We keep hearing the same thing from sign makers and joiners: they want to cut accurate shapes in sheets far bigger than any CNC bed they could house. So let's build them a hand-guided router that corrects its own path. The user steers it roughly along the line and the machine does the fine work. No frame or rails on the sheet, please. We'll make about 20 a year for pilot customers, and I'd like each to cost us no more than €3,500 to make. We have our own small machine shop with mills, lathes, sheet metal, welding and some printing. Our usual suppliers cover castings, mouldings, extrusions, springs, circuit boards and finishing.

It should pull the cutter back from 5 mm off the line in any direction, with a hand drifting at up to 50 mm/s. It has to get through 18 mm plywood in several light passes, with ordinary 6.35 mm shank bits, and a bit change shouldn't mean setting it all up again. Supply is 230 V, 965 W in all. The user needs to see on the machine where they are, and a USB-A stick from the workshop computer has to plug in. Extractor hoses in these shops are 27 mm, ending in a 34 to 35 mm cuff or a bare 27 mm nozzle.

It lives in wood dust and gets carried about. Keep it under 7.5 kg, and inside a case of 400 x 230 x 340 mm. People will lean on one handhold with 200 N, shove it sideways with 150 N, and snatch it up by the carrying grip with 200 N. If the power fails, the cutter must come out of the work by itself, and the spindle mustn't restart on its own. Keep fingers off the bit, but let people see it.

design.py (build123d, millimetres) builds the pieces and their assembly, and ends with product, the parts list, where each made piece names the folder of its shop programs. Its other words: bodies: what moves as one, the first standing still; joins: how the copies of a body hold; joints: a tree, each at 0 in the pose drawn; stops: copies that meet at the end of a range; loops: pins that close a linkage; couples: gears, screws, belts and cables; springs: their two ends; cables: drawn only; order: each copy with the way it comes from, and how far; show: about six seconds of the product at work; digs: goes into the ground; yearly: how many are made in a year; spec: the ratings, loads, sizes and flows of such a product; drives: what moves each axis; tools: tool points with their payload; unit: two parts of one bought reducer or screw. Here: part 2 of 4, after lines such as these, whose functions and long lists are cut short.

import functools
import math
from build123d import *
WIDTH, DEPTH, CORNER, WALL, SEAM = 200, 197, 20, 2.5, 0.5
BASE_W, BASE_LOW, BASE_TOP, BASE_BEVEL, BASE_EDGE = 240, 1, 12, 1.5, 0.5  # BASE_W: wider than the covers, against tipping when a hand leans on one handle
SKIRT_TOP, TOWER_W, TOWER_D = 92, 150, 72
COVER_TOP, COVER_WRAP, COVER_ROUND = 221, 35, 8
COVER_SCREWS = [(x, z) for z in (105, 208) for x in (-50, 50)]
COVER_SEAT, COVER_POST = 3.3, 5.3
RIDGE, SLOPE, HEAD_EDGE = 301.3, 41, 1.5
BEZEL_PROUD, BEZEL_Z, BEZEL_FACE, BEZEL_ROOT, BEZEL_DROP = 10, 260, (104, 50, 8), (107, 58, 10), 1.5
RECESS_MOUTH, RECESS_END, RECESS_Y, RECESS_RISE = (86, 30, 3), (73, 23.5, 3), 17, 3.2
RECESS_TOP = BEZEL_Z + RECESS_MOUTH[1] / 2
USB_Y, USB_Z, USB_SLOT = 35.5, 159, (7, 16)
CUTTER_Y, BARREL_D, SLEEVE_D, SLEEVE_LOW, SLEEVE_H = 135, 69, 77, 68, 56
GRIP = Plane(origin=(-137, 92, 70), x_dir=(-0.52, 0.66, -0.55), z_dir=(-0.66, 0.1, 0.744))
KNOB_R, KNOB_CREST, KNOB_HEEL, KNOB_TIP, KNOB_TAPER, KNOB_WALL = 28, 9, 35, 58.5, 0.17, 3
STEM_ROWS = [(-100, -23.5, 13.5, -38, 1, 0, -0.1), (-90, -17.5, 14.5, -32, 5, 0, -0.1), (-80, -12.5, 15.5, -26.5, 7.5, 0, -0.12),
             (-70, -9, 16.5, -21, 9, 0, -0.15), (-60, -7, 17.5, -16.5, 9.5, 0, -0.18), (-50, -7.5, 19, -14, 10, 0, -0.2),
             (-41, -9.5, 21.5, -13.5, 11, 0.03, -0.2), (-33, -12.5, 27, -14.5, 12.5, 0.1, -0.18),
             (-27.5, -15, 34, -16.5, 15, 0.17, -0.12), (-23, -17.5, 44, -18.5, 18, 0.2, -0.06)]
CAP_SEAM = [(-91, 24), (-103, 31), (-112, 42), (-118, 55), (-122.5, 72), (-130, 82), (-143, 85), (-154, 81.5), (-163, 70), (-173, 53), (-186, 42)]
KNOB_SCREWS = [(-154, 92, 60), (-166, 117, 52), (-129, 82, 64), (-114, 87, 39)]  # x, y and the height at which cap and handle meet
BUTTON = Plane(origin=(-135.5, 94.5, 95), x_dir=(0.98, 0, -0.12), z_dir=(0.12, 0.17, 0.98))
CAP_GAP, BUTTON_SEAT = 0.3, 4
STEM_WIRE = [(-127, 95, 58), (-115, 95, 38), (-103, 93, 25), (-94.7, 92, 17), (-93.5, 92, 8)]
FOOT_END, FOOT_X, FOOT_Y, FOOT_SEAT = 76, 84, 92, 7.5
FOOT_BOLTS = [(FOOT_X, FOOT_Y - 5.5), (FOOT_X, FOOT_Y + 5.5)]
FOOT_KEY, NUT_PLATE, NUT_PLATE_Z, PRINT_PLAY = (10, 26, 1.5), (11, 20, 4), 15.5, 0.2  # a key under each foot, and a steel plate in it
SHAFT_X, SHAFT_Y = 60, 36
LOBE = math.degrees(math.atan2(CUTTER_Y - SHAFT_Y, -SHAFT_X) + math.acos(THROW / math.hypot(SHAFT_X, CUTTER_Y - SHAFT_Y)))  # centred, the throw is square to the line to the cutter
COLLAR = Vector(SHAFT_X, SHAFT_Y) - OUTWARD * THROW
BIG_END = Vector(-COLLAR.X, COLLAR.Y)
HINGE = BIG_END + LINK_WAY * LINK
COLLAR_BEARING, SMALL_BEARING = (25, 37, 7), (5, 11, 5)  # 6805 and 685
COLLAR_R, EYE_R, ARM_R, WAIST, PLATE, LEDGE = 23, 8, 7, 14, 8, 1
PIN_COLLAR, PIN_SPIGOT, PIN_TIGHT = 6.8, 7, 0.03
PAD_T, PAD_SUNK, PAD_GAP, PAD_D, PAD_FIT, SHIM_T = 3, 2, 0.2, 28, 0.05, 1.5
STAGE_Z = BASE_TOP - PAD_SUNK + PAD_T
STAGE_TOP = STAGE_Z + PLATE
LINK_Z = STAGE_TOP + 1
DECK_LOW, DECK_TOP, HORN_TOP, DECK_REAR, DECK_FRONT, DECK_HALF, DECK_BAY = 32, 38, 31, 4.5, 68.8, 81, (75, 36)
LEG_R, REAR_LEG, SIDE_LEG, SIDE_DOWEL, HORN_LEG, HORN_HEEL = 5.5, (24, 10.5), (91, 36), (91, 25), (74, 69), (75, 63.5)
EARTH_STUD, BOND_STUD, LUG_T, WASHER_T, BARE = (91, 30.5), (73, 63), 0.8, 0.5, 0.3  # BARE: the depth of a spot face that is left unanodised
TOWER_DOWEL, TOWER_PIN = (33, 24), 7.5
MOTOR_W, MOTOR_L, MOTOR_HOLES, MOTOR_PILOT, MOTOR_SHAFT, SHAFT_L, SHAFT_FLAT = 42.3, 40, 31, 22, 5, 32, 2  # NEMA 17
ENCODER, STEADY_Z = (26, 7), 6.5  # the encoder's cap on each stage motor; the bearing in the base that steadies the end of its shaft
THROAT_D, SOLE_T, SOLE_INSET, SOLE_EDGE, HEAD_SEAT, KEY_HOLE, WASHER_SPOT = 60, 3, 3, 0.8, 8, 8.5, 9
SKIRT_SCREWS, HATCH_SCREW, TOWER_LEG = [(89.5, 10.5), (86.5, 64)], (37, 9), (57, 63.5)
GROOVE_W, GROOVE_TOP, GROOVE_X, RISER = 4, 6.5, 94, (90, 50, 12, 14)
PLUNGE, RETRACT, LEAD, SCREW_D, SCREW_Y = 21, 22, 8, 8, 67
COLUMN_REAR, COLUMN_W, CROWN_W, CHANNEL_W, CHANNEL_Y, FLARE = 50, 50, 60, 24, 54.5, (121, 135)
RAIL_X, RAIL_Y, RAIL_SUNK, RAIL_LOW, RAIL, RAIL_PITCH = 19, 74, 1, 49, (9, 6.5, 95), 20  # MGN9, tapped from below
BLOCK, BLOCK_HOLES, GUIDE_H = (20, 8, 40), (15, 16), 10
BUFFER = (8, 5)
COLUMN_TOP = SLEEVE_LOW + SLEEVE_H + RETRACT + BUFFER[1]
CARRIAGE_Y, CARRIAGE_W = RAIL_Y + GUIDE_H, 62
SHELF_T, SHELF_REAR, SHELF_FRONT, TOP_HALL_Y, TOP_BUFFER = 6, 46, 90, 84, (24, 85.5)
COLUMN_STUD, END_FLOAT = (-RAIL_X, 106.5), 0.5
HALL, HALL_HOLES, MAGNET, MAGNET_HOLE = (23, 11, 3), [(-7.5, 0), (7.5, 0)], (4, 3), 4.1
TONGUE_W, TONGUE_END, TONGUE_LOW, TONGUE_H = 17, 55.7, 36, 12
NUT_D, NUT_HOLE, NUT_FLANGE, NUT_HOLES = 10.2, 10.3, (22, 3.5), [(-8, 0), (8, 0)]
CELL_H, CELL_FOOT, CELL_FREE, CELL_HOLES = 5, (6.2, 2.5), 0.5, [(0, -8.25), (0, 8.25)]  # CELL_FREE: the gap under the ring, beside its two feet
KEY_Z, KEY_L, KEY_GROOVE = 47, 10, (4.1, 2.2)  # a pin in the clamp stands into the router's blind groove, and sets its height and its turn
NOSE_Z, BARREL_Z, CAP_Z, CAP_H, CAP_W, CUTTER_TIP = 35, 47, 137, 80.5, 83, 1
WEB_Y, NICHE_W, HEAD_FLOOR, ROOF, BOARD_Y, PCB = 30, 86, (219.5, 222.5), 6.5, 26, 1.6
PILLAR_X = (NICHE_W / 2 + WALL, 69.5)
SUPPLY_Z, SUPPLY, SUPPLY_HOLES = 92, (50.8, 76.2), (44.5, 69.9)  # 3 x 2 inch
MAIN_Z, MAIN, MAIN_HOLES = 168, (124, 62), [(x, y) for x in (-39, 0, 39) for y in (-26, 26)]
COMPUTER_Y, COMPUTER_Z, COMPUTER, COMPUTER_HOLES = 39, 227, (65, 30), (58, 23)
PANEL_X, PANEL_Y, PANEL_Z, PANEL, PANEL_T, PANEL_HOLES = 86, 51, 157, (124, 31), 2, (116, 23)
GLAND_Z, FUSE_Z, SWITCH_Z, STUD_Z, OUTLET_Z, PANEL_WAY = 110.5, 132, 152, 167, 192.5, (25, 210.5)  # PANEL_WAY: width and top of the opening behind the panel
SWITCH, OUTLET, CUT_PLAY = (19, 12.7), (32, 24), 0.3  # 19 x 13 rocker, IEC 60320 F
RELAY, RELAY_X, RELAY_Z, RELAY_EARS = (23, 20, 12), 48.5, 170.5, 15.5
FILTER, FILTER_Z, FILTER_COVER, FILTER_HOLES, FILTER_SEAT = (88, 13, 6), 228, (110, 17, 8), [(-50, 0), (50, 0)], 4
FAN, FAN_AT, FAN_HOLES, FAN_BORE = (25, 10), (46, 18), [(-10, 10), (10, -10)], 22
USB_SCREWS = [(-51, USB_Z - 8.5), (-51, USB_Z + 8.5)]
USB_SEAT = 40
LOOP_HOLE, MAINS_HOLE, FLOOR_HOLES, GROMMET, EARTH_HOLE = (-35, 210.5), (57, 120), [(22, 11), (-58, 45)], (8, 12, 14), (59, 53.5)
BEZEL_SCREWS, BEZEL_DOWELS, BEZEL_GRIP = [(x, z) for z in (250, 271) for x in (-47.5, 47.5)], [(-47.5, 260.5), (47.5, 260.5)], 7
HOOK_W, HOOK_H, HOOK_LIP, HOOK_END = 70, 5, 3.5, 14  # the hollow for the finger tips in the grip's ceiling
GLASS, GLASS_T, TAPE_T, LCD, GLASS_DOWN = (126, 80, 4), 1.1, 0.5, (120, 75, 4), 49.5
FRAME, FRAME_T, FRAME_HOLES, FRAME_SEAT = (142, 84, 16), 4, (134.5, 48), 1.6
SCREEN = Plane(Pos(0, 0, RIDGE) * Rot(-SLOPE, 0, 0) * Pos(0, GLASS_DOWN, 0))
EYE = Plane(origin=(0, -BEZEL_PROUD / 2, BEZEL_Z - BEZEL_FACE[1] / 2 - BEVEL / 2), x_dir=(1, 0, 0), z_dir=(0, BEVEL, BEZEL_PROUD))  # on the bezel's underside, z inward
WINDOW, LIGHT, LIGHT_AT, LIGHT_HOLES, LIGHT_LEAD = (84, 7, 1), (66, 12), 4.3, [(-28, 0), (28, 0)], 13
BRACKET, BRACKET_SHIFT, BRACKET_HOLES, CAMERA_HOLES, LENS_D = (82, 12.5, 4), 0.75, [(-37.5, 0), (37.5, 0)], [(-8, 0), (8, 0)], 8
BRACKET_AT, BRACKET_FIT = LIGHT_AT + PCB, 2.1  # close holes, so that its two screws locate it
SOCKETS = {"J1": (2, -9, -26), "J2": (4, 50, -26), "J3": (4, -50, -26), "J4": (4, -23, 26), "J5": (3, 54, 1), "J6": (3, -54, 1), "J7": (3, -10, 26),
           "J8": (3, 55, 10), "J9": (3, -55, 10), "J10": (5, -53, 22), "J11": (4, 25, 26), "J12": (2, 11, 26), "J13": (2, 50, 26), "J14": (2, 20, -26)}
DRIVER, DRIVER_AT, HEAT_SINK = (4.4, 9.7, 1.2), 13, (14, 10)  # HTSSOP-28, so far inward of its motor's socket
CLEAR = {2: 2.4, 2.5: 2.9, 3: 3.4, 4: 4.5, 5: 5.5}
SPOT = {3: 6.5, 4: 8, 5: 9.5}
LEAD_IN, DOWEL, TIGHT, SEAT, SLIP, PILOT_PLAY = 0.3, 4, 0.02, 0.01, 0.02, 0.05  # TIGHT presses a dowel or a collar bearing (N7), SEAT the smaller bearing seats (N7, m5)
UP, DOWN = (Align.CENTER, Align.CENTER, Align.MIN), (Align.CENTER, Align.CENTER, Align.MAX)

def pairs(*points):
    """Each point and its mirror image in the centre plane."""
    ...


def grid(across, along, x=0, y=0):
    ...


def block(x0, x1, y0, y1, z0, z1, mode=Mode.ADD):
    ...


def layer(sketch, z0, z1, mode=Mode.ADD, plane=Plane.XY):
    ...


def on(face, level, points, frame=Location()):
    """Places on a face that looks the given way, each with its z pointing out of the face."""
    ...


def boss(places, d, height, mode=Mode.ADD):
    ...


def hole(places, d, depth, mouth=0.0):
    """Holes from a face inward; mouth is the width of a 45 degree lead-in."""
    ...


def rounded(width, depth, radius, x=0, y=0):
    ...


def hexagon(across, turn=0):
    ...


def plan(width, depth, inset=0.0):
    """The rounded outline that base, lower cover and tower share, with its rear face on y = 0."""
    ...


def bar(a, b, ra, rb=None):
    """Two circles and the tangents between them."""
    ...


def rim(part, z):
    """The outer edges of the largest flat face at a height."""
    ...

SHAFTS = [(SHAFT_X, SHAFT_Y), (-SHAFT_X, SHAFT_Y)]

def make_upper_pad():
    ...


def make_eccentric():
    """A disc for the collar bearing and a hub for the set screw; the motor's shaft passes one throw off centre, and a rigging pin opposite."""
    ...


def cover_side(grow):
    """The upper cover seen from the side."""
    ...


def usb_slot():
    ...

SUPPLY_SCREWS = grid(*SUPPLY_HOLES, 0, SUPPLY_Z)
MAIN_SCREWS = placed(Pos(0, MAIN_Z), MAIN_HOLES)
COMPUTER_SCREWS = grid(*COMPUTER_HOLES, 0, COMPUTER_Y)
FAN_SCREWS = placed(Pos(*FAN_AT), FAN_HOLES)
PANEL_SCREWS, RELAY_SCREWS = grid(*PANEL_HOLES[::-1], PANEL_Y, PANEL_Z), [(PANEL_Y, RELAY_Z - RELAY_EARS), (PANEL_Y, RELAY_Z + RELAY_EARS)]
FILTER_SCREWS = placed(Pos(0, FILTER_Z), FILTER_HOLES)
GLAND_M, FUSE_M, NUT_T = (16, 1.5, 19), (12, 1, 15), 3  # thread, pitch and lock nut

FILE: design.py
def make_tower():
    foot, (floor_low, floor_top) = SKIRT_TOP + SEAM, HEAD_FLOOR
    with BuildPart() as head_room:
        layer(plan(TOWER_W, TOWER_D, WALL), floor_top, RIDGE)
        split(bisect_by=SCREEN.offset(-ROOF), keep=Keep.BOTTOM)
    with BuildPart() as pillar_room:
        layer(plan(TOWER_W, TOWER_D, WALL), foot, floor_low)
        block(-WIDTH, WIDTH, 0, COVER_WRAP + WALL, foot, floor_low, Mode.SUBTRACT)
        block(-PILLAR_X[1], PILLAR_X[1], WEB_Y + WALL, COVER_WRAP + WALL, foot, floor_low)
        block(-PILLAR_X[0], PILLAR_X[0], 0, TOWER_D, foot, floor_low, Mode.SUBTRACT)
        block(PILLAR_X[1], WIDTH, 0, TOWER_D, foot, floor_low, Mode.SUBTRACT)
        block(-WIDTH, WIDTH, TOWER_LEG[1] - 5, TOWER_D, foot, foot + 7, Mode.SUBTRACT)
        block(-WIDTH, WIDTH, 0, TOWER_D, foot, foot + WALL, Mode.SUBTRACT)
    with BuildPart() as p:
        # Skin, with the room that the upper cover takes
        layer(plan(TOWER_W, TOWER_D), foot, RIDGE + 1)
        split(bisect_by=SCREEN, keep=Keep.BOTTOM)
        fillet(max(p.faces(), key=lambda f: f.normal_at().Z).edges(), HEAD_EDGE)
        layer(cover_side(SEAM / 2), -WIDTH, WIDTH, Mode.SUBTRACT, Plane.YZ)
        layer(plan(TOWER_W, TOWER_D, WALL + SEAM), floor_low, floor_top)
        block(-TOWER_W / 2 + WALL + SEAM, TOWER_W / 2 - WALL - SEAM, WEB_Y, COVER_WRAP + 1, foot, floor_top)
        layer(rounded(*PANEL[::-1], 4, PANEL_Y, PANEL_Z), PILLAR_X[1] - 2, PANEL_X - PANEL_T, plane=Plane.YZ)  # seat of the mains panel
        add([head_room.part, pillar_room.part], mode=Mode.SUBTRACT)
        # Niche for the plunge unit, and ways for the leads from the board bay into pillars and head
        layer(rounded(NICHE_W, 2 * (floor_low - 0.5), 8), -TOWER_D - 1, -WEB_Y - WALL, Mode.SUBTRACT, Plane.XZ)
        block(-PILLAR_X[0], -PILLAR_X[1], WEB_Y, WEB_Y + WALL, 112, 201, Mode.SUBTRACT)
        hole(on("+z", floor_top, FLOOR_HOLES), GROMMET[1], floor_top - floor_low)
        hole(on("-y", WEB_Y, [LOOP_HOLE, MAINS_HOLE]), GROMMET[1], WALL)
        layer(rounded(12, 8, 3, *EARTH_HOLE), foot, foot + WALL, Mode.SUBTRACT)
        # Air comes in through the filter under the screen, is blown down past boards and motors, and leaves by the stage's opening
        for x in range(-40, 41, 8):
            layer(rounded(6, 8, 1, x, FILTER_Z - 0.5), -TOWER_D, -TOWER_D + WALL, Mode.SUBTRACT, Plane.XZ)
        boss(on("-y", TOWER_D - WALL, FILTER_SCREWS), 8, 4)
        hole(on("+y", TOWER_D, FILTER_SCREWS), 4, 5.2)
        boss(on("-z", floor_low, FAN_SCREWS), 6.5, 3.5)
        hole(on("+z", floor_top, FAN_SCREWS), 3.5, 5.2)
        hole(on("+z", floor_top, [FAN_AT]), FAN_BORE, 6.5)
        # Foot: a channel round the supply and two legs, dowelled and bolted to the stage housing
        block(-37, 37, WEB_Y, WEB_Y + WALL, DECK_TOP, foot)
        with BuildSketch(Plane.YZ, mode=Mode.PRIVATE) as cheek:
            Polygon((DECK_REAR, DECK_TOP), (WEB_Y, DECK_TOP), (WEB_Y, 120), (DECK_REAR, foot + WALL), align=None)
        for side in (-1, 1):
            block(side * 30, side * (TOWER_W / 2 - WALL - 1.6), 14, WEB_Y, foot, foot + WALL)
            layer(cheek.sketch_local, side * 30 - 1.5, side * 30 + 1.5, plane=Plane.YZ)
            layer(rounded(14, 10, 4, side * (TOWER_LEG[0] - 1.5), TOWER_LEG[1]), DECK_TOP, foot)
        block(-30, 30, DECK_REAR, WEB_Y, DECK_TOP, DECK_TOP + 3)
        boss(on("+z", DECK_TOP, pairs(REAR_LEG)), 2 * LEG_R, 13)
        hole(on("-z", DECK_TOP, pairs(REAR_LEG, TOWER_LEG)), 5, 11)
        boss(on("+z", DECK_TOP, pairs(TOWER_DOWEL)), 9.5, 11)
        hole(on("-z", DECK_TOP, pairs(TOWER_DOWEL)), DOWEL + SLIP, TOWER_PIN, LEAD_IN)
        # Posts and bosses for cover, supply, boards and USB socket
        boss(on("-y", WEB_Y, COVER_SCREWS), 9, WEB_Y - COVER_POST)
        hole(on("-y", COVER_POST, COVER_SCREWS), 4, 7.5)
        boss(on("-y", WEB_Y, SUPPLY_SCREWS + MAIN_SCREWS), 7, WEB_Y - BOARD_Y)
        hole(on("-y", BOARD_Y, SUPPLY_SCREWS + MAIN_SCREWS), 4, 5.2)
        boss(on("+z", floor_top, COMPUTER_SCREWS), 6.5, COMPUTER_Z - floor_top)
        hole(on("+z", COMPUTER_Z, COMPUTER_SCREWS), 3.5, 5.2)
        block(-PILLAR_X[0], -56, USB_SEAT, USB_SEAT + 7, USB_Z - 13, USB_Z + 13)
        hole(on("-y", USB_SEAT, USB_SCREWS), 4, 5.2)
        layer(usb_slot(), -TOWER_W / 2, -PILLAR_X[1], Mode.SUBTRACT, Plane.YZ)
        block(-TOWER_W / 2, -PILLAR_X[1], WEB_Y, USB_Y - 1, USB_Z - USB_SLOT[1] / 2, USB_Z + USB_SLOT[1] / 2, Mode.SUBTRACT)
        # The mains pillar is shut off from the cooling air, and opens behind its panel from end to end
        with BuildSketch(mode=Mode.PRIVATE) as way:
            add(bar((PANEL_Y, GLAND_Z), (PANEL_Y, SWITCH_Z), PANEL_WAY[0] / 2))
            add(rounded(PANEL_WAY[0], PANEL_WAY[1] - FUSE_Z, 1, PANEL_Y, (PANEL_WAY[1] + FUSE_Z) / 2))
        layer(way.sketch, PILLAR_X[1] - 5, PANEL_X, Mode.SUBTRACT, Plane.YZ)
        boss(on("+x", PILLAR_X[0], RELAY_SCREWS), 8, RELAY_X - PILLAR_X[0])
        hole(on("+x", RELAY_X, RELAY_SCREWS), 4, 4.6)
        hole(on("+x", PANEL_X - PANEL_T, PANEL_SCREWS), 4, 7.5)
        # Seats of the bezel and the screen's frame
        layer(rounded(87, 47.5, 1.5, 0, 254.2), -WALL, 0, Mode.SUBTRACT, Plane.XZ)
        layer(rounded(HOOK_W + 5.5, 2 * HOOK_H + 5, 1.5, 0, RECESS_TOP), -WALL, 0, Mode.SUBTRACT, Plane.XZ)
        hole(on("+y", WALL, BEZEL_SCREWS), CLEAR[3], WALL)
        boss(on("+y", WALL, BEZEL_DOWELS), 8, TOWER_PIN)
        hole(on("-y", 0, BEZEL_DOWELS), DOWEL + SLIP, TOWER_PIN, LEAD_IN)
        boss(on("-z", 0.5 - ROOF, grid(*FRAME_HOLES), SCREEN.location), 7, 4.5)
        layer(rounded(FRAME[0] + 2 * SEAM, FRAME[1] + 2 * SEAM, FRAME[2] + SEAM), -FRAME_T, 1, Mode.SUBTRACT, SCREEN)
        layer(rounded(LCD[0] + 2, LCD[1] + 3, 1), -ROOF - 0.1, 0, Mode.SUBTRACT, SCREEN)
        hole(on("+z", -FRAME_T, grid(*FRAME_HOLES), SCREEN.location), 3.5, 5)
    return p.part


def make_mains_panel():
    # Gland, fuse, switch, earth stud and outlet are fitted to it and wired on the bench; its x runs down the tower
    with BuildPart() as p:
        with BuildSketch():
            add(rounded(*PANEL, 4))
            for z, size in ((SWITCH_Z, SWITCH), (OUTLET_Z, OUTLET)):
                add(rounded(size[0] + CUT_PLAY, size[1] + CUT_PLAY, 0.3, PANEL_Z - z), mode=Mode.SUBTRACT)
        extrude(amount=PANEL_T)
        for z, d in ((GLAND_Z, GLAND_M[0] + CUT_PLAY), (FUSE_Z, FUSE_M[0] + CUT_PLAY), (STUD_Z, CLEAR[4])):
            hole(on("+z", PANEL_T, [(PANEL_Z - z, 0)]), d, PANEL_T)
        hole(on("+z", PANEL_T, grid(*PANEL_HOLES)), CLEAR[3], PANEL_T)
    return p.part


def make_air_filter():
    # Open-cell foam, washable
    with BuildPart() as p:
        layer(rounded(*FILTER[:2], 1), 0, FILTER[2])
    return p.part


def make_filter_cover():
    # A grille that holds the filter against the intake
    with BuildPart() as p:
        layer(rounded(*FILTER_COVER[:2], 4), 0, FILTER_COVER[2])
        fillet(rim(p, FILTER_COVER[2]), 1)
        layer(rounded(*FILTER[:2], 1), 0, FILTER[2] - 0.5, Mode.SUBTRACT)
        for x in range(-40, 41, 8):
            layer(rounded(6, FILTER[1] - 2, 1, x), 0, FILTER_COVER[2], Mode.SUBTRACT)
        hole(on("+z", FILTER_COVER[2], FILTER_HOLES), SPOT[3], FILTER_COVER[2] - FILTER_SEAT)
        hole(on("+z", FILTER_COVER[2], FILTER_HOLES), CLEAR[3], FILTER_COVER[2])
    return p.part


def screen_opening():
    return rounded(LCD[0] + 1, LCD[1] + 1, 1)


def make_screen_frame():
    # Carries the touchscreen, and lifts out with it to open the head
    with BuildPart() as p:
        layer(rounded(*FRAME), -FRAME_T, 0)
        layer(rounded(GLASS[0] + 0.7, GLASS[1] + 0.7, GLASS[2] + 0.35), -GLASS_T - TAPE_T, 0, Mode.SUBTRACT)
        layer(screen_opening(), -FRAME_T, 0, Mode.SUBTRACT)
        hole(on("+z", 0, grid(*FRAME_HOLES)), CLEAR[2.5], FRAME_T)
        hole(on("+z", 0, grid(*FRAME_HOLES)), 5.2, FRAME_SEAT)
    return p.part


def hook_outline(start, grow):
    """The hollow in the grip's ceiling, seen from the side."""
    top, end = RECESS_TOP + HOOK_H + grow, HOOK_END + grow / 2
    with BuildSketch(mode=Mode.PRIVATE) as s:
        Polygon((start, RECESS_TOP - 1), (end, RECESS_TOP - 1), (end, top - HOOK_H), (end - 6, top), (start, top), align=None)
        fillet([v for v in s.vertices() if v.Y > top - 1], 2)
    return s.sketch


def make_bezel():
    """The carrying grip; camera and lights look out through its bevelled underside."""
    face, end, wall = Plane.XZ.offset(BEZEL_PROUD), Plane.XZ.offset(-RECESS_Y), 2
    seat = BRACKET_AT + BRACKET[2]
    with BuildPart() as p:
        loft([Plane.XZ * rounded(*BEZEL_ROOT, 0, BEZEL_Z - BEZEL_DROP), face * rounded(*BEZEL_FACE, 0, BEZEL_Z)])
        fillet(p.faces().sort_by(Axis.Y)[0].edges(), 0.8)
        loft([Plane.XZ.offset(1) * rounded(85.5, 32.5, 4, 0, BEZEL_Z + 1),
              end.offset(-wall) * rounded(RECESS_END[0] + 2 * wall, RECESS_END[1] + 2 * wall, 4, 0, BEZEL_Z + RECESS_RISE)])
        block(-41.2, 41.2, 0, 6, 238, 252)
        layer(hook_outline(-3, wall), -HOOK_W / 2 - wall, HOOK_W / 2 + wall, plane=Plane.YZ)
        loft([face * rounded(*RECESS_MOUTH, 0, BEZEL_Z), end * rounded(*RECESS_END, 0, BEZEL_Z + RECESS_RISE)], mode=Mode.SUBTRACT)
        layer(hook_outline(HOOK_LIP - BEZEL_PROUD, 0), -HOOK_W / 2, HOOK_W / 2, Mode.SUBTRACT, Plane.YZ)  # leaves a lip that hooks over the fingers
        hole(on("+y", 0, BEZEL_SCREWS), 4, 7)
        hole(on("+y", 0, BEZEL_DOWELS), DOWEL - TIGHT, BEZEL_GRIP, LEAD_IN)
        block(-43.5, 43.5, -0.3, 0, 225, 236, Mode.SUBTRACT)  # the window's thin sill stays clear of the tower and carries nothing
        # Window, and behind it the chamber into which the camera bracket slides
        layer(rounded(WINDOW[0] + 0.7, WINDOW[1] + 0.7, 1.3), -1, WINDOW[2], Mode.SUBTRACT, EYE)
        layer(rounded(WINDOW[0] - 3, WINDOW[1] - 2, 1), 0, 3, Mode.SUBTRACT, EYE)
        layer(rounded(BRACKET[0] + 0.6, 31.2, 0.5, 0, 10), 2, seat, Mode.SUBTRACT, EYE)
        layer(rounded(24, 28.6, 0.5, 0, 10), seat, seat + 1.3, Mode.SUBTRACT, EYE)
        layer(rounded(21, 24.6, 0.5, 0, 10), seat, seat + 3.4, Mode.SUBTRACT, EYE)
        hole(on("-z", seat, BRACKET_HOLES, EYE.location), 3, 6.7)
    return p.part


# Camera bracket, screen tape and boards
def bracket_outline():
    return rounded(*BRACKET[:2], 1, 0, BRACKET_SHIFT)


def make_camera_bracket():
    with BuildPart() as p:
        layer(bracket_outline(), 0, BRACKET[2])
        hole(on("+z", BRACKET[2], [(0, 0)]), LENS_D + SLIP, BRACKET[2], LEAD_IN)
        hole(on("+z", BRACKET[2], BRACKET_HOLES), BRACKET_FIT, BRACKET[2])
        hole(on("+z", BRACKET[2], CAMERA_HOLES + LIGHT_HOLES), 2, BRACKET[2])
    return p.part


def make_camera_window():
    with BuildPart() as p:
        layer(rounded(*WINDOW[:2], 1), 0, WINDOW[2])
    return p.part


def tape_outline():
    with BuildSketch(mode=Mode.PRIVATE) as s:
        add(rounded(*GLASS))
        add(screen_opening(), mode=Mode.SUBTRACT)
    return s.sketch


def make_screen_tape():
    with BuildPart() as p:
        layer(tape_outline(), 0, TAPE_T)
    return p.part


def main_outline():
    return rounded(*MAIN, 3)


def make_main_board():
    with BuildPart() as p:
        layer(main_outline(), 0, PCB)
        hole(on("+z", PCB, MAIN_HOLES), 3.2, PCB)
    return p.part


def light_outline():
    with BuildSketch(mode=Mode.PRIVATE) as s:
        add(rounded(*LIGHT, 1, 0, -1))
        add(bar((0, 0), (0, LIGHT[1]), 3.4), mode=Mode.SUBTRACT)  # the lens looks through this notch
    return s.sketch


def make_light_board():
    with BuildPart() as p:
        layer(light_outline(), 0, PCB)
        hole(on("+z", PCB, LIGHT_HOLES), 2.2, PCB)
    return p.part


# ---- Handles

def oval(height, heel, tip, near, far, taper, lean):
    points = []
    for k in range(16):
        a = k * math.pi / 8
        across = (far - near) / 2 * math.sin(a) * (1 - taper * math.cos(a))
        points.append(GRIP.from_local_coords(((heel + tip) / 2 + (tip - heel) / 2 * math.cos(a) + lean * across, (near + far) / 2 + across, height)))
    return Wire([Edge.make_spline(points, periodic=True, parameters=list(range(17)))])


def knob_rows(inset, latitudes):
    rows, r = [], KNOB_R - inset
    for a in map(math.radians, latitudes):
        f = math.cos(a)
        rows.append((r * math.sin(a), KNOB_CREST - (KNOB_HEEL - inset) * f ** 0.7, KNOB_CREST + (KNOB_TIP - inset) * f ** 0.9, -r * f, r * f, KNOB_TAPER, 0))
    return rows


@functools.cache
def grip_shell():
    """The right handle and its cap as one hollow body."""
    with BuildPart() as room:
        add(Solid.make_loft([oval(*row) for row in knob_rows(KNOB_WALL, range(-72, 73, 16))]))
        for x, y, z in KNOB_SCREWS[:3]:
            boss(on("+z", z, [(x, y)]), 7, 50, Mode.SUBTRACT)
            hole(on("+z", z + 3, [(x, y)]), 10.5, 50)
        boss([BUTTON.offset(-BUTTON_SEAT).location], 22, 10, Mode.SUBTRACT)
    with BuildPart() as p:
        add(Solid.make_loft([oval(*row) for row in STEM_ROWS + knob_rows(0, range(-38, 90, 14))]))
        block(-WIDTH, -FOOT_END, 0, DEPTH, BASE_TOP, 120, Mode.INTERSECT)
        add(room.part, mode=Mode.SUBTRACT)
        way = Edge.make_spline([Vector(point) for point in STEM_WIRE])
        add(Solid.sweep(Face(Wire.make_circle(2.5, Plane(way @ 0, z_dir=way % 0))), Wire([way])), mode=Mode.SUBTRACT)
        boss([BUTTON.location], 40, 10, Mode.SUBTRACT)
        hole([BUTTON.location], 12.2, BUTTON_SEAT + 1)
        for x, y, z in KNOB_SCREWS:
            hole(on("+z", z - 3, [(x, y)]), 7, 50)
            hole(on("+z", z, [(x, y)]), 3.2, 3)
            hole(on("-z", z, [(x, y)]), 2.3, 8)
        # The key takes shear and twist; the bolts pass through the foot into the nut plate, which slides in from the inner end
        layer(rounded(*FOOT_KEY[:2], 3, -FOOT_X, FOOT_Y), BASE_TOP - FOOT_KEY[2], BASE_TOP)
        block(-FOOT_END, -FOOT_X - NUT_PLATE[0] / 2, FOOT_Y - NUT_PLATE[1] / 2 - PRINT_PLAY, FOOT_Y + NUT_PLATE[1] / 2 + PRINT_PLAY, NUT_PLATE_Z, NUT_PLATE_Z + NUT_PLATE[2] + PRINT_PLAY, Mode.SUBTRACT)
        hole(on("-z", FOOT_SEAT, [(-x, y) for x, y in FOOT_BOLTS]), CLEAR[4], 13.5)
    return p.part


def cap_room(grow):
    """All that lies above the seam, and round the cap's four posts."""
    seam = [(x - grow, z - grow / 2) if x > -140 else (x + grow / 2, z - grow) for x, z in CAP_SEAM]
    with BuildPart() as p:
        with BuildSketch(Plane.XZ):
            with BuildLine():
                Spline(*seam)
                Polyline(seam[-1], (seam[-1][0], 120), (seam[0][0] + 2 * grow, 120), (seam[0][0] + 2 * grow, seam[0][1]), *seam[:bool(grow)])
            make_face()
        extrude(amount=-DEPTH)
        for x, y, z in KNOB_SCREWS:
            boss(on("+z", z, [(x, y)]), 7.2 + 2 * grow, 50)
    return p.part


@functools.cache
def make_right_handle():
    with BuildPart() as p:
        add(grip_shell())
        add(cap_room(CAP_GAP), mode=Mode.SUBTRACT)
    return p.part


@functools.cache
def make_right_cap():
    with BuildPart() as p:
        add(grip_shell())
        add(cap_room(0), mode=Mode.INTERSECT)
    return p.part


def make_left_handle():
    with BuildPart() as p:
        add(make_right_handle())
        mirror(about=Plane.YZ, mode=Mode.REPLACE)
    return p.part


def make_left_cap():
    with BuildPart() as p:
        add(make_right_cap())
        mirror(about=Plane.YZ, mode=Mode.REPLACE)
    return p.part


NUT_PLATE_HOLES = [(0, y - FOOT_Y) for x, y in FOOT_BOLTS]


def nut_plate_outline():
    return rounded(*NUT_PLATE[:2], 2)


def make_nut_plate():
    # Takes both bolts of a handle
    with BuildPart() as p:
        layer(nut_plate_outline(), 0, NUT_PLATE[2])
        hole(on("+z", NUT_PLATE[2], NUT_PLATE_HOLES), 4, NUT_PLATE[2])
    return p.part


# ---- Bought parts

def socket_hex(across, top, depth):
    layer(hexagon(across), top - depth, top, Mode.SUBTRACT)


def cap_screw(m, length):
    head, key = {2: (3.8, 1.5), 2.5: (4.5, 2), 3: (5.5, 2.5), 4: (7, 3), 5: (8.5, 4)}[m]
    with BuildPart() as p:
        Cylinder(m / 2, length, align=DOWN)
        Cylinder(head / 2, m, align=UP)
        chamfer(rim(p, m) + rim(p, -length), m / 10)
        socket_hex(key, m, 0.55 * m)
    return p.part


def button_screw(m, length):
    head, key = {2.5: (4.7, 1.5), 3: (5.7, 2), 4: (7.6, 2.5)}[m]
    with BuildPart() as p:
        with BuildSketch(Plane.XZ):
            with BuildLine():
                Polyline((0.4 * m, 0.55 * m), (0, 0.55 * m), (0, -length), (m / 2, -length), (m / 2, 0), (head / 2, 0), (head / 2, 0.1 * m))
                RadiusArc((head / 2, 0.1 * m), (0.4 * m, 0.55 * m), -head / 2)
            make_face()
        revolve(axis=Axis.Z)
        socket_hex(key, 0.55 * m, 0.35 * m)
    return p.part


def countersunk_screw(length):
    with BuildPart() as p:
        Cylinder(1.5, length, align=DOWN)
        Cone(1.5, 3.36, 1.86, align=DOWN)
        socket_hex(2, 0, 1.3)
    return p.part


def set_screw(m, length):
    with BuildPart() as p:
        Cylinder(m / 2, length, align=DOWN)
        chamfer(rim(p, -length), 0.45)
        socket_hex(m / 2, 0, 2)
    return p.part


def tapping_screw(d, length):
    with BuildPart() as p:
        Cylinder(d / 2, length, align=DOWN)
        chamfer(rim(p, -length), 2.3, 1.1, reference=p.faces().filter_by(GeomType.CYLINDER)[0])
        Cylinder(2.75, 2.4, align=UP)
        fillet(rim(p, 2.4), 1)
        for size in ((3, 0.7), (0.7, 3)):
            layer(rounded(*size, 0.2), 1.2, 2.4, Mode.SUBTRACT)
    return p.part


def ring(outer, inner, height, align=UP, edge=0.0):
    with BuildPart() as p:
        Cylinder(outer / 2, height, align=align)
        if edge:
            chamfer(p.edges().filter_by(GeomType.CIRCLE), edge)
        if inner:
            Cylinder(inner / 2, height, align=align, mode=Mode.SUBTRACT)
    return p.part


def small_bearing_ring(outer):
    """One ring of a 685."""
    bore, outside, wide = SMALL_BEARING
    play = 0 if outer else 0.02
    with BuildPart() as p:
        add(ring(outside, 7.22, wide, edge=0.3) if outer else ring(7.2, bore, wide))
        with Locations((0, 0, (wide - 1.2 - play) / 2)):
            add(ring(8, 6.5 - play, 1.2 + play), mode=Mode.ADD if outer else Mode.SUBTRACT)
    return p.part


def make_stepper(encoder=False):
    """NEMA 17 frame, its face on z = 0. The one with an encoder is bolted through from behind."""
    with BuildPart() as p:
        for z0, z1, corner in ((0, 9, 3), (9, MOTOR_L - 10, 6), (MOTOR_L - 10, MOTOR_L, 3)):
            with BuildSketch(mode=Mode.PRIVATE) as s:
                Rectangle(MOTOR_W, MOTOR_W)
                chamfer(s.vertices(), corner)
            layer(s.sketch, z0, z1)
        Cylinder(MOTOR_PILOT / 2, 2, align=DOWN)
        block(-8, 8, -MOTOR_W / 2 - 5, 0, MOTOR_L - 10, MOTOR_L - 2)  # keyed socket with its plug
        hole(on("-z", -2, [(0, 0)]), SCREW_D + 0.1, 14)
        hole(on("-z", 0, grid(MOTOR_HOLES, MOTOR_HOLES)), *((CLEAR[3], MOTOR_L) if encoder else (3, 5)))
        if encoder:
            boss(on("+z", MOTOR_L, [(0, 0)]), *ENCODER)
    return p.part


def make_stepper_shaft():
    with BuildPart() as p:
        Cylinder(MOTOR_SHAFT / 2, SHAFT_L, align=DOWN)
        boss(on("+z", -1.5, [(0, 0)]), SCREW_D, 13.4)
        chamfer(rim(p, -SHAFT_L), LEAD_IN)
        block(-MOTOR_SHAFT, -SHAFT_FLAT, -MOTOR_SHAFT, MOTOR_SHAFT, 8 - SHAFT_L, -8, Mode.SUBTRACT)
    return p.part


SCREW_L = COLUMN_TOP + SHELF_T - STAGE_TOP - END_FLOAT


def make_lead_screw():
    journal = SMALL_BEARING[2]
    with BuildPart() as p:
        boss(on("+z", -SCREW_L + journal + 1, [(0, 0)]), SCREW_D, SCREW_L - journal + 10.9)
        boss(on("+z", -SCREW_L + journal, [(0, 0)]), PIN_COLLAR, 1)
        boss(on("+z", -SCREW_L, [(0, 0)]), SMALL_BEARING[0] + SEAT / 2, journal)
        chamfer(rim(p, -SCREW_L), LEAD_IN)
    return p.part


def make_lead_nut():
    with BuildPart() as p:
        Cylinder(NUT_FLANGE[0] / 2, NUT_FLANGE[1], align=UP)
        boss(on("+z", -TONGUE_H, [(0, 0)]), NUT_D, TONGUE_H + 10)
        hole(on("+z", 10, [(0, 0)]), SCREW_D + 0.06, TONGUE_H + 10)
        hole(on("+z", NUT_FLANGE[1], NUT_HOLES), CLEAR[3], NUT_FLANGE[1])
    return p.part


RAIL_HOLES = [(0, k * RAIL_PITCH) for k in range(-2, 3)]


def make_rail():
    with BuildPart() as p:
        Box(RAIL[0], RAIL[2], RAIL[1], align=UP)
        for x in (-RAIL[0] / 2, RAIL[0] / 2):
            block(x - 0.6, x + 0.6, -RAIL[2], RAIL[2], 3.8, 5.4, Mode.SUBTRACT)
        hole(on("+z", RAIL[1], RAIL_HOLES), 4, RAIL[1])
    return p.part


def make_guide_block():
    with BuildPart() as p:
        block(-BLOCK[0] / 2, BLOCK[0] / 2, -BLOCK[2] / 2 + 5, BLOCK[2] / 2 - 5, GUIDE_H - BLOCK[1], GUIDE_H)
        block(-BLOCK[0] / 2 + 0.3, BLOCK[0] / 2 - 0.3, -BLOCK[2] / 2, BLOCK[2] / 2, GUIDE_H - BLOCK[1], GUIDE_H - 0.4)
        block(-RAIL[0] / 2 - 0.02, RAIL[0] / 2 + 0.02, -BLOCK[2], BLOCK[2], 0, RAIL[1] + 0.02, Mode.SUBTRACT)
        for x in (-RAIL[0] / 2, RAIL[0] / 2):
            block(x - 0.58, x + 0.58, -BLOCK[2] / 2, BLOCK[2] / 2, 3.82, 5.38)
        hole(on("+z", GUIDE_H, grid(*BLOCK_HOLES)), 3, 3.5)
    return p.part


def make_hall_sensor():
    with BuildPart() as p:
        layer(rounded(*HALL[:2], 2), 0, HALL[2])
        hole(on("+z", HALL[2], HALL_HOLES), CLEAR[2.5], HALL[2])
    return p.part

def make_load_cell():
    """A ring on two feet. The feet are screwed to the carriage and the nut to the ring, so all the thrust passes through it, and no screw's preload."""
    # Its gauged webs lie between feet and ring
    radius, (wide, high) = NUT_FLANGE[0] / 2, CELL_FOOT
    with BuildPart() as p:
        Cylinder(radius, CELL_H, align=UP)
        hole(on("+z", CELL_H, [(0, 0)]), NUT_HOLE, CELL_H)
        block(-wide / 2, wide / 2, -radius, radius, high, CELL_H, Mode.SUBTRACT)
        for side in (-1, 1):
            block(side * wide / 2, side * radius, -radius, radius, 0, CELL_FREE, Mode.SUBTRACT)
        hole(on("+z", high, CELL_HOLES), CLEAR[3], high)
        hole(on("+z", CELL_H, NUT_HOLES), 3, CELL_H)
    return p.part


CORD_Z = 62


def make_router_cap():
    """The motor cap of the trim router, with its seams, vents, brush cover, switch, dial and cord sleeve."""
    half = CAP_W / 2
    with BuildPart() as p:
        layer(rounded(CAP_W, CAP_W, 26), 0, CAP_H)
        fillet(rim(p, CAP_H), 7)
        with BuildSketch(Plane.XZ):
            with BuildLine():
                Polyline((38.5, CAP_H + 1), (0, CAP_H + 1), (0, 0), (35, 0), (35.3, 6), (36, 6), (36.3, 9), (45, 20), (48.5, 27), (48.5, 56))
                ThreePointArc((48.5, 56), (46, 69.5), (38.5, CAP_H + 1))
            make_face()
        revolve(axis=Axis.Z, mode=Mode.INTERSECT)
        for z in (33.5, 52):
            layer(rounded(2 * CAP_W, 2 * CAP_W, 1) - rounded(CAP_W - 2, CAP_W - 2, 25), z, z + 1.2, Mode.SUBTRACT)
        layer(rounded(35, 14.5, 3, 0.5, 43), -CAP_W, -half + 4, Mode.SUBTRACT, Plane.YZ)
        layer(rounded(22, 7, 2.5, -4.5, 40.5), -half + 1.2, -half + 4, plane=Plane.YZ)
        block(-half + 0.2, -half + 4, 2, 10, 36.5, 45)
        boss(on("-x", -half + 4, [(13.5, 40.5)]), 5, 2.5)
        hole(on("-x", -half + 1.5, [(13.5, 40.5)]), 2.4, 1.5)
        for y in range(-18, 19, 6):
            layer(rounded(46 - abs(y) // 2, 2.6, 1.2, 0, y), CAP_H - 4, CAP_H, Mode.SUBTRACT)
        layer(rounded(20, 14, 3, 6, 43), -half - 1.5, -half + 2, plane=Plane.XZ)
        layer(rounded(13, 8, 1.5, 6, 43), -half - 3.5, -half, plane=Plane.XZ)
        boss(on("+z", 60, [(6, half - 10)]), 24, 5)
        boss(on("+x", half - 2, [(0, CORD_Z)]), 14, 16)
    return p.part


def make_router_barrel():
    with BuildPart() as p:
        Cylinder(BARREL_D / 2, CAP_Z - BARREL_Z, align=UP)
        chamfer(rim(p, 0), 1.5)
        hole(on("-z", 0, [(0, 0)]), 17.1, 20)
        end = SLEEVE_LOW + KEY_Z - BARREL_Z - (KEY_GROOVE[0] - DOWEL) / 2
        layer(bar((0, -DOWEL), (0, end), KEY_GROOVE[0] / 2), BARREL_D / 2 - KEY_GROOVE[1], BARREL_D, Mode.SUBTRACT, Plane.XZ)  # the rear groove
    return p.part


def make_router_nose():
    with BuildPart() as p:
        Cylinder(30.5, BARREL_Z - NOSE_Z, align=UP)
        fillet(p.edges().filter_by(GeomType.CIRCLE), 3.5)
        hole(on("-z", 0, [(0, 0)]), 17.1, BARREL_Z - NOSE_Z)
    return p.part


# The cutter goes 20 deep, through 19 mm sheet; one 65 long goes 35 deep and still retracts clear of the work.
SHANK, NUT_Z, CUTTER_L, FLUTE_L, ARBOR_END = 6.35, 22.5, 50, 20, 8.5
COLLET, COLLET_Z = (11, 8, 15), 25.5


def make_router_arbor():
    with BuildPart() as p:
        boss(on("+z", -ARBOR_END, [(0, 0)]), 15, ARBOR_END)
        Cylinder(8.5, BARREL_Z - NOSE_Z + 19.9, align=UP)
        with Locations((0, 0, COLLET_Z - NOSE_Z)):
            Cone(COLLET[0] / 2, COLLET[1] / 2, COLLET[2], align=UP, mode=Mode.SUBTRACT)
        hole(on("-z", -ARBOR_END, [(0, 0)]), COLLET[1], 26)
    return p.part


def make_collet():
    """Four springy jaws, which the nut drives into the arbor's taper."""
    with BuildPart() as p:
        Cone(COLLET[0] / 2, COLLET[1] / 2, COLLET[2], align=UP)
        hole(on("-z", 0, [(0, 0)]), SHANK, COLLET[2])
        block(-0.3, 0.3, -SHANK, SHANK, 0, COLLET[2] - 2, Mode.SUBTRACT)
        block(-SHANK, SHANK, -0.3, 0.3, 2, COLLET[2], Mode.SUBTRACT)
    return p.part


def make_collet_nut():
    with BuildPart() as p:
        layer(hexagon(19), 0, 12)
        hole(on("+z", 12, [(0, 0)]), 15, 12 + NUT_Z - COLLET_Z)
        hole(on("-z", 0, [(0, 0)]), 7.5, 12, 0.5)
    return p.part


def make_cutter():
    """Two straight flutes."""
    with BuildPart() as p:
        Cylinder(SHANK / 2, CUTTER_L, align=UP)
        for side in (-1, 1):
            block(0, side * SHANK, side * 0.8, side * SHANK, 0, FLUTE_L, Mode.SUBTRACT)
    return p.part


def make_touchscreen():
    with BuildPart() as p:
        layer(rounded(*GLASS), -GLASS_T, 0)
        layer(rounded(*LCD[:2], 0.5), -GLASS_T - LCD[2], -GLASS_T)
        layer(rounded(110.5, 62.5, 0.5), -0.1, 0, Mode.SUBTRACT)  # the active area
    return p.part


def make_camera():
    with BuildPart() as p:
        layer(rounded(22, 8, 1), 0, 1)
        Cylinder(LENS_D / 2, BRACKET[2], align=DOWN)
        Cylinder(3, 7.5, align=DOWN)
        hole(on("+z", 1, CAMERA_HOLES), CLEAR[2], 1)
    return p.part


def make_computer():
    with BuildPart() as p:
        layer(rounded(*COMPUTER, 3), 0, PCB)
        hole(on("+z", PCB, grid(*COMPUTER_HOLES)), 2.75, PCB)
        block(-12, 2, -6, 8, PCB, PCB + 1.5)
        block(6, 16, -3, 9, PCB, PCB + 1.2)
        for x0, x1, y0, y1, high in ((14, 24, -15, -10, 4.5), (-8, 8, -15, -11, 2), (-10, 10, 11, 15, 2), (-32.5, -27.5, -4, 6, 4.5)):
            block(x0, x1, y0, y1, PCB, PCB + high)
    return p.part


def make_supply():
    """Potted in its case, with both plugs at the upper end."""
    with BuildPart() as p:
        layer(rounded(*SUPPLY, 1), 0, PCB)
        layer(rounded(SUPPLY[0], SUPPLY[1] - 12, 1, 0, -6), PCB, 22)
        for x, y in grid(*SUPPLY_HOLES):
            layer(rounded(8, 8, 2, x, y), PCB, 22, Mode.SUBTRACT)
        hole(on("+z", PCB, grid(*SUPPLY_HOLES)), 3.3, PCB)
        block(4, 17, 27, 36, PCB, 13)  # mains plug
        block(-16, -2, 27, 35, PCB, 11.5)  # 24 V plug
    return p.part


def make_relay():
    with BuildPart() as p:
        layer(rounded(2 * RELAY_EARS + 8, 9, 3), 0, 2)
        layer(rounded(*RELAY[:2], 1), 0, RELAY[2])
        for x in (-5, 5):
            block(x - 2.4, x + 2.4, 3.6, 4.4, RELAY[2], RELAY[2] + 6)
        hole(on("+z", 2, [(-RELAY_EARS, 0), (RELAY_EARS, 0)]), CLEAR[3], 2)
    return p.part


def make_fan():
    side, high = FAN
    with BuildPart() as p:
        layer(rounded(side, side, 2), 0, high)
        hole(on("+z", high, [(0, 0)]), side - 1.5, high)
        for size in ((side - 1, 1.5), (1.5, side - 1)):
            layer(rounded(*size, 0.2), 0, 1.5)
        Cylinder(7, high - 0.5, align=UP)
        with PolarLocations(9, 5):
            with Locations(Pos(0, 0, high / 2 + 0.5) * Rot(40, 0, 0)):
                Box(4.6, 6, 0.6)
        hole(on("+z", high, grid(side - 5, side - 5)), 2.8, high)
    return p.part


def make_grommet(bore, wall):
    _, groove, flange = GROMMET
    with BuildPart() as p:
        Cylinder(groove / 2, wall, align=DOWN)
        boss(on("+z", 0, [(0, 0)]) + on("-z", -wall, [(0, 0)]), flange, 1.5)
        hole(on("+z", 1.5, [(0, 0)]), bore, wall + 3, 0.8)
    return p.part


SOCKET_H = 9.8


def socket(ways):
    """A JST XH header with its keyed plug."""
    with BuildPart() as p:
        Box(2.5 * ways + 2.4, 5.75, 7, align=UP)
        Box(2.5 * ways + 0.7, 4.1, SOCKET_H, align=UP)
    return p.part


def make_driver():
    with BuildPart() as p:
        Box(*DRIVER, align=UP)
        Box(DRIVER[0] + 2, DRIVER[1] - 1, 0.2, align=UP)
    return p.part


def make_heat_sink():
    """Its fins stand upright, along the cooling air's way."""
    side, high = HEAT_SINK
    with BuildPart() as p:
        Box(side, side, high, align=UP)
        with Locations((0, 0, 1.5)), GridLocations(2.6, 0, 5, 1):
            Box(1.6, side, high, align=UP, mode=Mode.SUBTRACT)
    return p.part


def make_usb_socket():
    """A type A socket on its little board; the mouth looks along -x."""
    with BuildPart() as p:
        block(-18, 4, -12, 12, 0, PCB)
        block(-23, -9, -6.6, 6.6, PCB, PCB + 5.7)
        block(-23, -13, -6.25, 6.25, PCB + 0.3, PCB + 5.4, Mode.SUBTRACT)
        block(-22.5, -13, -5.5, 5.5, PCB + 3, PCB + 4.8)
        block(-7, -3.5, -4, 4, PCB, PCB + 5)
        hole(on("+z", PCB, [(0, z - USB_Z) for x, z in USB_SCREWS]), 3.2, PCB)
    return p.part


def make_gland():
    with BuildPart() as p:
        Cylinder(GLAND_M[0] / 2, 8, align=DOWN)
        Cylinder(7.6, 25, align=UP)
        layer(hexagon(19, 30), 0, 3.5)
        layer(hexagon(19, 30), 6, 19)
        hole(on("+z", 25, [(0, 0)]), 7.2, 33)
    return p.part


def make_fuse_holder():
    with BuildPart() as p:
        Cylinder(7.5, 3, align=UP)
        Cylinder(5.5, 8, align=UP)
        Cylinder(FUSE_M[0] / 2, 8, align=DOWN)
        Cylinder(5, 21, align=DOWN)
        block(-1.4, 1.4, -0.3, 0.3, -26.5, -21)
        block(-0.5, 0.5, -4, 4, 6.5, 8, Mode.SUBTRACT)
    return p.part


def catches(length):
    """The two barbs that hold a snap-in part behind the panel."""
    with BuildSketch(mode=Mode.PRIVATE) as s:
        Polygon((length / 2, -9), (length / 2 + 0.8, -PANEL_T), (-length / 2 - 0.8, -PANEL_T), (-length / 2, -9), align=None)
    layer(s.sketch, -3, 3, plane=Plane.XZ)


def make_mains_switch():
    with BuildPart() as p:
        layer(rounded(21, 15, 1), 0, 2)
        with BuildSketch(Plane.XZ):
            Polygon((-8, 2), (8, 2), (8, 5), (0, 3.2), (-8, 3), align=None)
        extrude(amount=5, both=True)
        Box(*SWITCH, 14, align=DOWN)
        catches(SWITCH[0])
        for x, y in grid(10, 8):
            block(x - 2.4, x + 2.4, y - 0.4, y + 0.4, -21, -14)
    return p.part


def make_outlet():
    with BuildPart() as p:
        layer(rounded(OUTLET[0] + 4, OUTLET[1] + 4, 2), 0, 3)
        Box(*OUTLET, 17, align=DOWN)
        catches(OUTLET[0])
        block(-15, 15, -11, 11, -14, 3, Mode.SUBTRACT)
        for x, y in ((7, -4), (7, 4), (-7, 0)):
            block(x - 2.4, x + 2.4, y - 0.4, y + 0.4, -24, -17)
    return p.part


def make_spindle_plug():
    with BuildPart() as p:
        block(-15.02, 15.02, -11.02, 11.02, -16.5, 0)
        layer(rounded(33, 25, 3.5), 0, 17)
        fillet(rim(p, 17), 3)
        boss(on("+y", 9, [(0, 8.5)]), 11, 12)
    return p.part


def make_earth_lug():
    with BuildPart() as p:
        layer(bar((0, 0), (0, 5), 4, 2.8), 0, LUG_T)
        block(-2.8, 2.8, 5, 7.5, 0, 8)
        hole(on("+z", LUG_T, [(0, 0)]), 4.3, LUG_T)
    return p.part


def make_earth_tabs():
    """Three 6.3 mm tabs on one ring: for the cord's core, the outlet and the housing."""
    with BuildPart() as p:
        layer(rounded(8, 16, 0.5), 0, LUG_T)
        for y in (-8 + LUG_T / 2, 8 - LUG_T / 2):
            block(-3.15, 3.15, y - LUG_T / 2, y + LUG_T / 2, 0, 9)
        block(-7, -4, -3.15, 3.15, 0, LUG_T)
        block(-7, -7 + LUG_T, -3.15, 3.15, 0, 9)
        hole(on("+z", LUG_T, [(0, 0)]), 4.3, LUG_T)
    return p.part


def make_column_lug():
    with BuildPart() as p:
        layer(bar((0, 0), (0, -5), 4, 2), 0, LUG_T)
        block(-2, 2, -12, -5, 0, 4)
        hole(on("+z", LUG_T, [(0, 0)]), 4.3, LUG_T)
    return p.part


def make_button():
    with BuildPart() as p:
        Cylinder(7, 0.8, align=UP)
        Cylinder(5.5, 1.5, align=UP)
        fillet(rim(p, 1.5), 0.5)
        Cylinder(6, 9, align=DOWN)
        Cylinder(4, 11, align=DOWN)
        Box(3, 2.8, 14, align=DOWN)  # its keyed plug, which passes the stem's bore
    return p.part


def panel_nut(d, across, thickness):
    with BuildPart() as p:
        layer(hexagon(across), 0, thickness)
        hole(on("+z", thickness, [(0, 0)]), d, thickness)
    return p.part


# ---- Wiring

def run(radius, *points, body="frame"):
    """Points of a lead along straight runs, with each corner rounded."""
    points = [Vector(*p) for p in points]
    ways = [(b - a).normalized() for a, b in zip(points, points[1:])]
    through = [(points[0], ways[0])]
    for corner, before, after in zip(points[1:], ways, ways[1:]):
        reach = radius * math.tan(math.radians(before.get_angle(after)) / 2)
        through += [(corner - before * reach, before), (corner + after * reach, after)]
    through.append((points[-1], ways[-1]))
    kept = [stop for stop, following in zip(through, through[1:]) if (stop[0] - following[0]).length > 0.5] + through[-1:]
    return [[body, list(place), list(way)] for place, way in kept]


def cable(d, colour, *legs):
    return {"d": d, "finish": colour + " rubber", "through": [stop for leg in legs for stop in leg]}


def twin(d, colours, shift, *legs):
    """Two leads side by side."""
    return [cable(d, colour, [[body, list(Vector(*at) + Vector(shift) * side), way] for leg in legs for body, at, way in leg]) for side, colour in zip((-1, 1), colours)]


def coils(shift, *legs):
    """A motor's lead: a twisted pair for each of its two coils."""
    return twin(2, ("grey", "black"), shift, *legs)


def plug(name, lift=0.0):
    """Where a lead leaves its plug on the main board, or a point that far above it."""
    return (SOCKETS[name][1], BOARD_Y - PCB - SOCKET_H - lift, MAIN_Z + SOCKETS[name][2])


def low_leads(side, motor, encoder, button):
    """Motor, encoder and handle button of one side, up to the main board."""
    m = lambda points: [(side * x, y, z) for x, y, z in points]
    motor_top, under = DECK_TOP + MOTOR_L, (SOLE_T + GROOVE_TOP) / 2
    riser = Vector(42, 8, motor_top + 4)
    cap = Vector(SHAFT_X, SHAFT_Y, riser.Z)
    terminal = BUTTON.from_local_coords((0, 0, -14))
    stem = [(-x, y, z) for x, y, z in (tuple(terminal), (-136, 94, 68), *STEM_WIRE[:3])]
    return [*coils((1.1, 0, 0), run(9.5, *m([(SHAFT_X, 12.3, motor_top - 2), (SHAFT_X, 12.3, 112), (50, 5, 126)]), plug(motor, 9.6), plug(motor))),
            cable(2, "blue", run(6.5, *m([tuple(cap + (riser - cap).normalized() * ENCODER[0] / 2), tuple(riser), (riser.X, riser.Y, 157)]), plug(encoder, 6.6), plug(encoder))),
            cable(2, "white", run(6.5, *m([*stem, (GROOVE_X, STEM_WIRE[-1][1], 16), (GROOVE_X, STEM_WIRE[-1][1], under), (GROOVE_X, 46, under), (GROOVE_X, 46, 87), (36, 8, 87), (36, 8, 165)]),
                                  plug(button, 6.6), plug(button)))]


def mains_leads():
    """Cord, fuse and switch; from there to the supply, and through the relay to the outlet."""
    x, live, neutral, (hole_x, hole_z) = PANEL_X - 20, PANEL_Y + 4, PANEL_Y - 4, MAINS_HOLE
    core = lambda y, z: (PANEL_X - 9, PANEL_Y + y, GLAND_Z + z)
    feed = lambda colour, y, shift, bay: cable(2.2, colour, run(7, (PANEL_X - 21, y, SWITCH_Z + 4), (hole_x + shift, y, SWITCH_Z + 4), (hole_x + shift, y, hole_z - 1), (hole_x + shift, bay, hole_z - 1), (17, bay, 123)))
    return [
        cable(7, "black", run(21, core(0, 0), (123, PANEL_Y, GLAND_Z), (132, 62, 75), (132, 62, 3.5), (175, 135, 3.5))[:-1],
              run(60, (175, 135, 3.5), (250, 240, 3.5), (296, 190, 3.5), (301, 112, 3.5), (345, 61, 3.5), (424, 40, 3.5), (470, 28.5, 3.5))),
        cable(2.2, "brown", run(7, core(1.6, 0), (61, PANEL_Y, GLAND_Z), (61, PANEL_Y, FUSE_Z - 1.4))),
        cable(2.2, "brown", run(7, (x + 1, live, FUSE_Z + 3), (x + 1, live, SWITCH_Z - 7.4))),
        cable(2.2, "blue", run(7, core(-1, -1.4), (x, 42, GLAND_Z - 1.4), (x, 42, 137), (x + 1, neutral, SWITCH_Z - 7.4))),
        cable(2.2, "brown", run(7, (x, live, SWITCH_Z + 7.4), (x, live, RELAY_Z - 7.4))),
        cable(2.2, "brown", run(7, (x, live, RELAY_Z + 7.4), (x, live, OUTLET_Z - 9.4))),
        cable(2.2, "blue", run(7, (x, neutral, SWITCH_Z + 7.4), (x, neutral, OUTLET_Z - 9.4))),
        feed("brown", live, -1.5, 20), feed("blue", neutral, 1, 17),
        cable(1.6, "orange", run(5, (hole_x - 2, 42.5, RELAY_Z - RELAY[0] / 2), (hole_x, 41, hole_z + 2.2), (hole_x, 22, hole_z + 2.2), (32, 15, 130), (20, 9.4, 131), plug("J14", 5.2), plug("J14"))),
        cable(2.2, "green", run(7, core(-1, 1.4), (71, 41.5, GLAND_Z + 7), (71, 41.5, 156), (76, PANEL_Y - 7.6, STUD_Z - 3.2))),
        cable(2.2, "green", run(7, (PANEL_X - 11.5, PANEL_Y, STUD_Z + 6.5), (x - 1, PANEL_Y, STUD_Z + 4.5), (x - 1, PANEL_Y, OUTLET_Z + 4.6))),
        cable(7, "black", [["carriage", [CAP_W / 2 + 14, CUTTER_Y, CAP_Z + CORD_Z], [1, 0, 0]], ["carriage", [110, CUTTER_Y + 10, 210], [6, 1, -1]],
                           ["frame", [142, 127, 149], [-2, -3, -4]], ["frame", [97, 99, 166], [0, 0, 1]], ["frame", [PANEL_X + 11.5, PANEL_Y + 21, OUTLET_Z], [0, -1, 0]]]),
    ]


def wiring():
    top, lug_top, cell_z, gap = COLUMN_TOP + SHELF_T, DECK_TOP + 8.2, SLEEVE_LOW + TONGUE_LOW + TONGUE_H + CELL_H / 2, CARRIAGE_Y - 1.8
    eye = lambda x, a, d: tuple(EYE.from_local_coords((x, a, d)))
    screen = lambda y, z: tuple(SCREEN.from_local_coords((0, y, z)))
    loop = lambda x, y, z: (LOOP_HOLE[0] + x, y, LOOP_HOLE[1] + z)
    floor = lambda x, z: (FLOOR_HOLES[0][0] + x, FLOOR_HOLES[0][1], z)
    tail, bond = (EARTH_STUD[0], EARTH_STUD[1] + 6.5), (BOND_STUD[0] + 6.5, BOND_STUD[1])
    return [
        *mains_leads(),
        cable(2.2, "green", run(7, (*tail, lug_top), (*tail, 83), (*EARTH_HOLE, 83), (*EARTH_HOLE, 102), (64, 61, 113), (64, 61, 150), (76, PANEL_Y + 7.6, STUD_Z - 3.2))),
        cable(2.2, "green", [["stage", [COLUMN_STUD[0], COLUMN_REAR - 2.2, COLUMN_STUD[1] - 12], [0, 0, -1]], ["frame", [6, 39, 52], [1, 0, 0]]],
              run(7, (31, 38, 72), (31, 38, 88), (bond[0], 54, 88), (*bond, 72), (*bond, lug_top))),
        cable(2.5, "red", run(8, (-9, BOARD_Y - 11.5, SUPPLY_Z + 31), (-9, 6, SUPPLY_Z + 31), plug("J1", 8.6), plug("J1"))),
        *low_leads(1, "J2", "J5", "J8"),
        *low_leads(-1, "J3", "J6", "J9"),
        cable(1.6, "yellow", run(5, (-3.5, SCREW_Y + 10.4, cell_z), (-6, gap, cell_z), (-36.5, gap, cell_z), (-36.5, gap, cell_z - 8), body="carriage"),
              [["frame", [-37, 60, 87], [0, -1, 0]]],
              run(5, (-40, 38, 112), (-40, 38, 190), loop(-2.3, 38, -1.2), loop(-2.3, 9.4, -1.2), (-42, 9.4, 198), plug("J10", 5.2), plug("J10"))),
        *coils((1.1, 0, -1.1), run(9.5, (-MOTOR_W / 2 - 5, SCREW_Y, top + 34), (-36, SCREW_Y, top + 34), (-36, SCREW_Y, top + 15), body="stage"),
              [["frame", [-36, 55, 140], [0, -1, 0]]],
              run(9.5, (-36, 44, 160), loop(0, 44, 1.5), loop(0, 5, 1.5), plug("J4", 9.6), plug("J4"))),
        cable(2, "blue", run(6.5, (-HALL[0] / 2, gap, COLUMN_TOP - 1.5), (-37, gap, COLUMN_TOP - 1.5), (-37, 78, 140), (-37, 78, 130), body="stage"),
              [["frame", [-36, 56, 108], [0, -1, 0]]],
              run(6.5, (-35, 39.5, 130), loop(0.6, 39.5, -2.5), loop(0.6, 19, -2.5), (-21, 12, 205), (-10, 8, 205), plug("J7", 6.6), plug("J7"))),
        cable(3, "black", run(9.5, plug("J11"), plug("J11", 9.6), (25, 5, 207), floor(-0.2, 216), floor(-0.2, COMPUTER_Z + 4), (21, COMPUTER_Y - 15, COMPUTER_Z + 4))),
        *twin(1.2, ("red", "black"), (0.4, 0.6, 0.4), run(5, plug("J13"), plug("J13", 6), (44, 8.6, 201), floor(2.3, 216), floor(2.3, HEAD_FLOOR[1] + 6), (FAN_AT[0] - FAN[0] / 2, 10, HEAD_FLOOR[1] + 6))),
        cable(1.6, "red", run(5, plug("J12"), plug("J12", 5.2), (11, 9.4, 203), floor(-2.6, 215), floor(-2.6, 227), eye(LIGHT_LEAD, 9, LIGHT_AT - 0.8), eye(LIGHT_LEAD, 5, LIGHT_AT - 0.8))),
        cable(3, "black", run(9.5, (-56, USB_SEAT - 4.5, USB_Z + 4), (-56, USB_SEAT - 4.5, 185), (*FLOOR_HOLES[1], 205), (*FLOOR_HOLES[1], COMPUTER_Z + 4), (-32.5, 40, COMPUTER_Z + 4))),
        cable(0.3, "orange", run(4, eye(0, 4, BRACKET_AT + BRACKET[2] + 0.5), (0, 18, COMPUTER_Z + 2.6), (0, COMPUTER_Y - 15, COMPUTER_Z + 2.6))),
        cable(0.3, "orange", run(4, screen(25, -GLASS_T - LCD[2]), (0, 60, 238), (0, 60, COMPUTER_Z + 2.6), (0, COMPUTER_Y + 15, COMPUTER_Z + 2.6))),
    ]


if __name__ == "__main__":
    m3x6, m3x8, m3x12, m4x12, m4x40 = cap_screw(3, 6), cap_screw(3, 8), cap_screw(3, 12), cap_screw(4, 12), cap_screw(4, 40)
    low_m25, low_m3x6, low_m3x8, low_m3x10, sunk_m3 = button_screw(2.5, 6), button_screw(3, 6), button_screw(3, 8), button_screw(3, 10), countersunk_screw(8)
    short_insert, long_insert, m4_insert = ring(4, 3, 4, DOWN), ring(4, 3, 6, DOWN), ring(5, 4, 8, DOWN)
    dowel, buffer = ring(DOWEL, 0, 12, edge=0.4), ring(BUFFER[0], 0, BUFFER[1], DOWN)
    collar_outer, collar_inner = ring(COLLAR_BEARING[1], 29.02, COLLAR_BEARING[2], edge=0.3), ring(29, COLLAR_BEARING[0], COLLAR_BEARING[2])
    small_outer, small_inner = small_bearing_ring(outer=True), small_bearing_ring(outer=False)
    shaft, eccentric, round_pad = make_stepper_shaft(), make_eccentric(), make_upper_pad()
    fine_insert, toothed = ring(3.5, 2.5, 4, DOWN), ring(8, 4.3, WASHER_T)
    rail, guide_block, button, button_nut = make_rail(), make_guide_block(), make_button(), panel_nut(12, 14, 2)

    collars = [Pos(COLLAR.X, COLLAR.Y, STAGE_Z + LEDGE), Pos(BIG_END.X, BIG_END.Y, LINK_Z + LEDGE)]
    eccentrics = [collars[0] * Rot(0, 0, LOBE), collars[1] * Pos(0, 0, COLLAR_BEARING[2]) * Rot(0, 0, 180 - LOBE) * Rot(180, 0, 0)]
    smalls = [Pos(HINGE.X, HINGE.Y, LINK_Z + LEDGE), Pos(0, SCREW_Y, STAGE_TOP + END_FLOAT), *on("+z", STEADY_Z, SHAFTS)]
    studs = [Pos(*EARTH_STUD, DECK_TOP - BARE), Pos(*BOND_STUD, DECK_TOP - BARE) * Rot(0, 0, -90), *on("-y", COLUMN_REAR + BARE, [COLUMN_STUD])]
    lugs = [stud * Pos(0, 0, WASHER_T) for stud in studs]
    panel_stud = on("-x", PANEL_X - PANEL_T, [(PANEL_Y, STUD_Z)])[0] * Rot(0, 0, 180)
    upper_shim, lower_shim = STAGE_TOP + PAD_T, STAGE_Z - PAD_T - SHIM_T
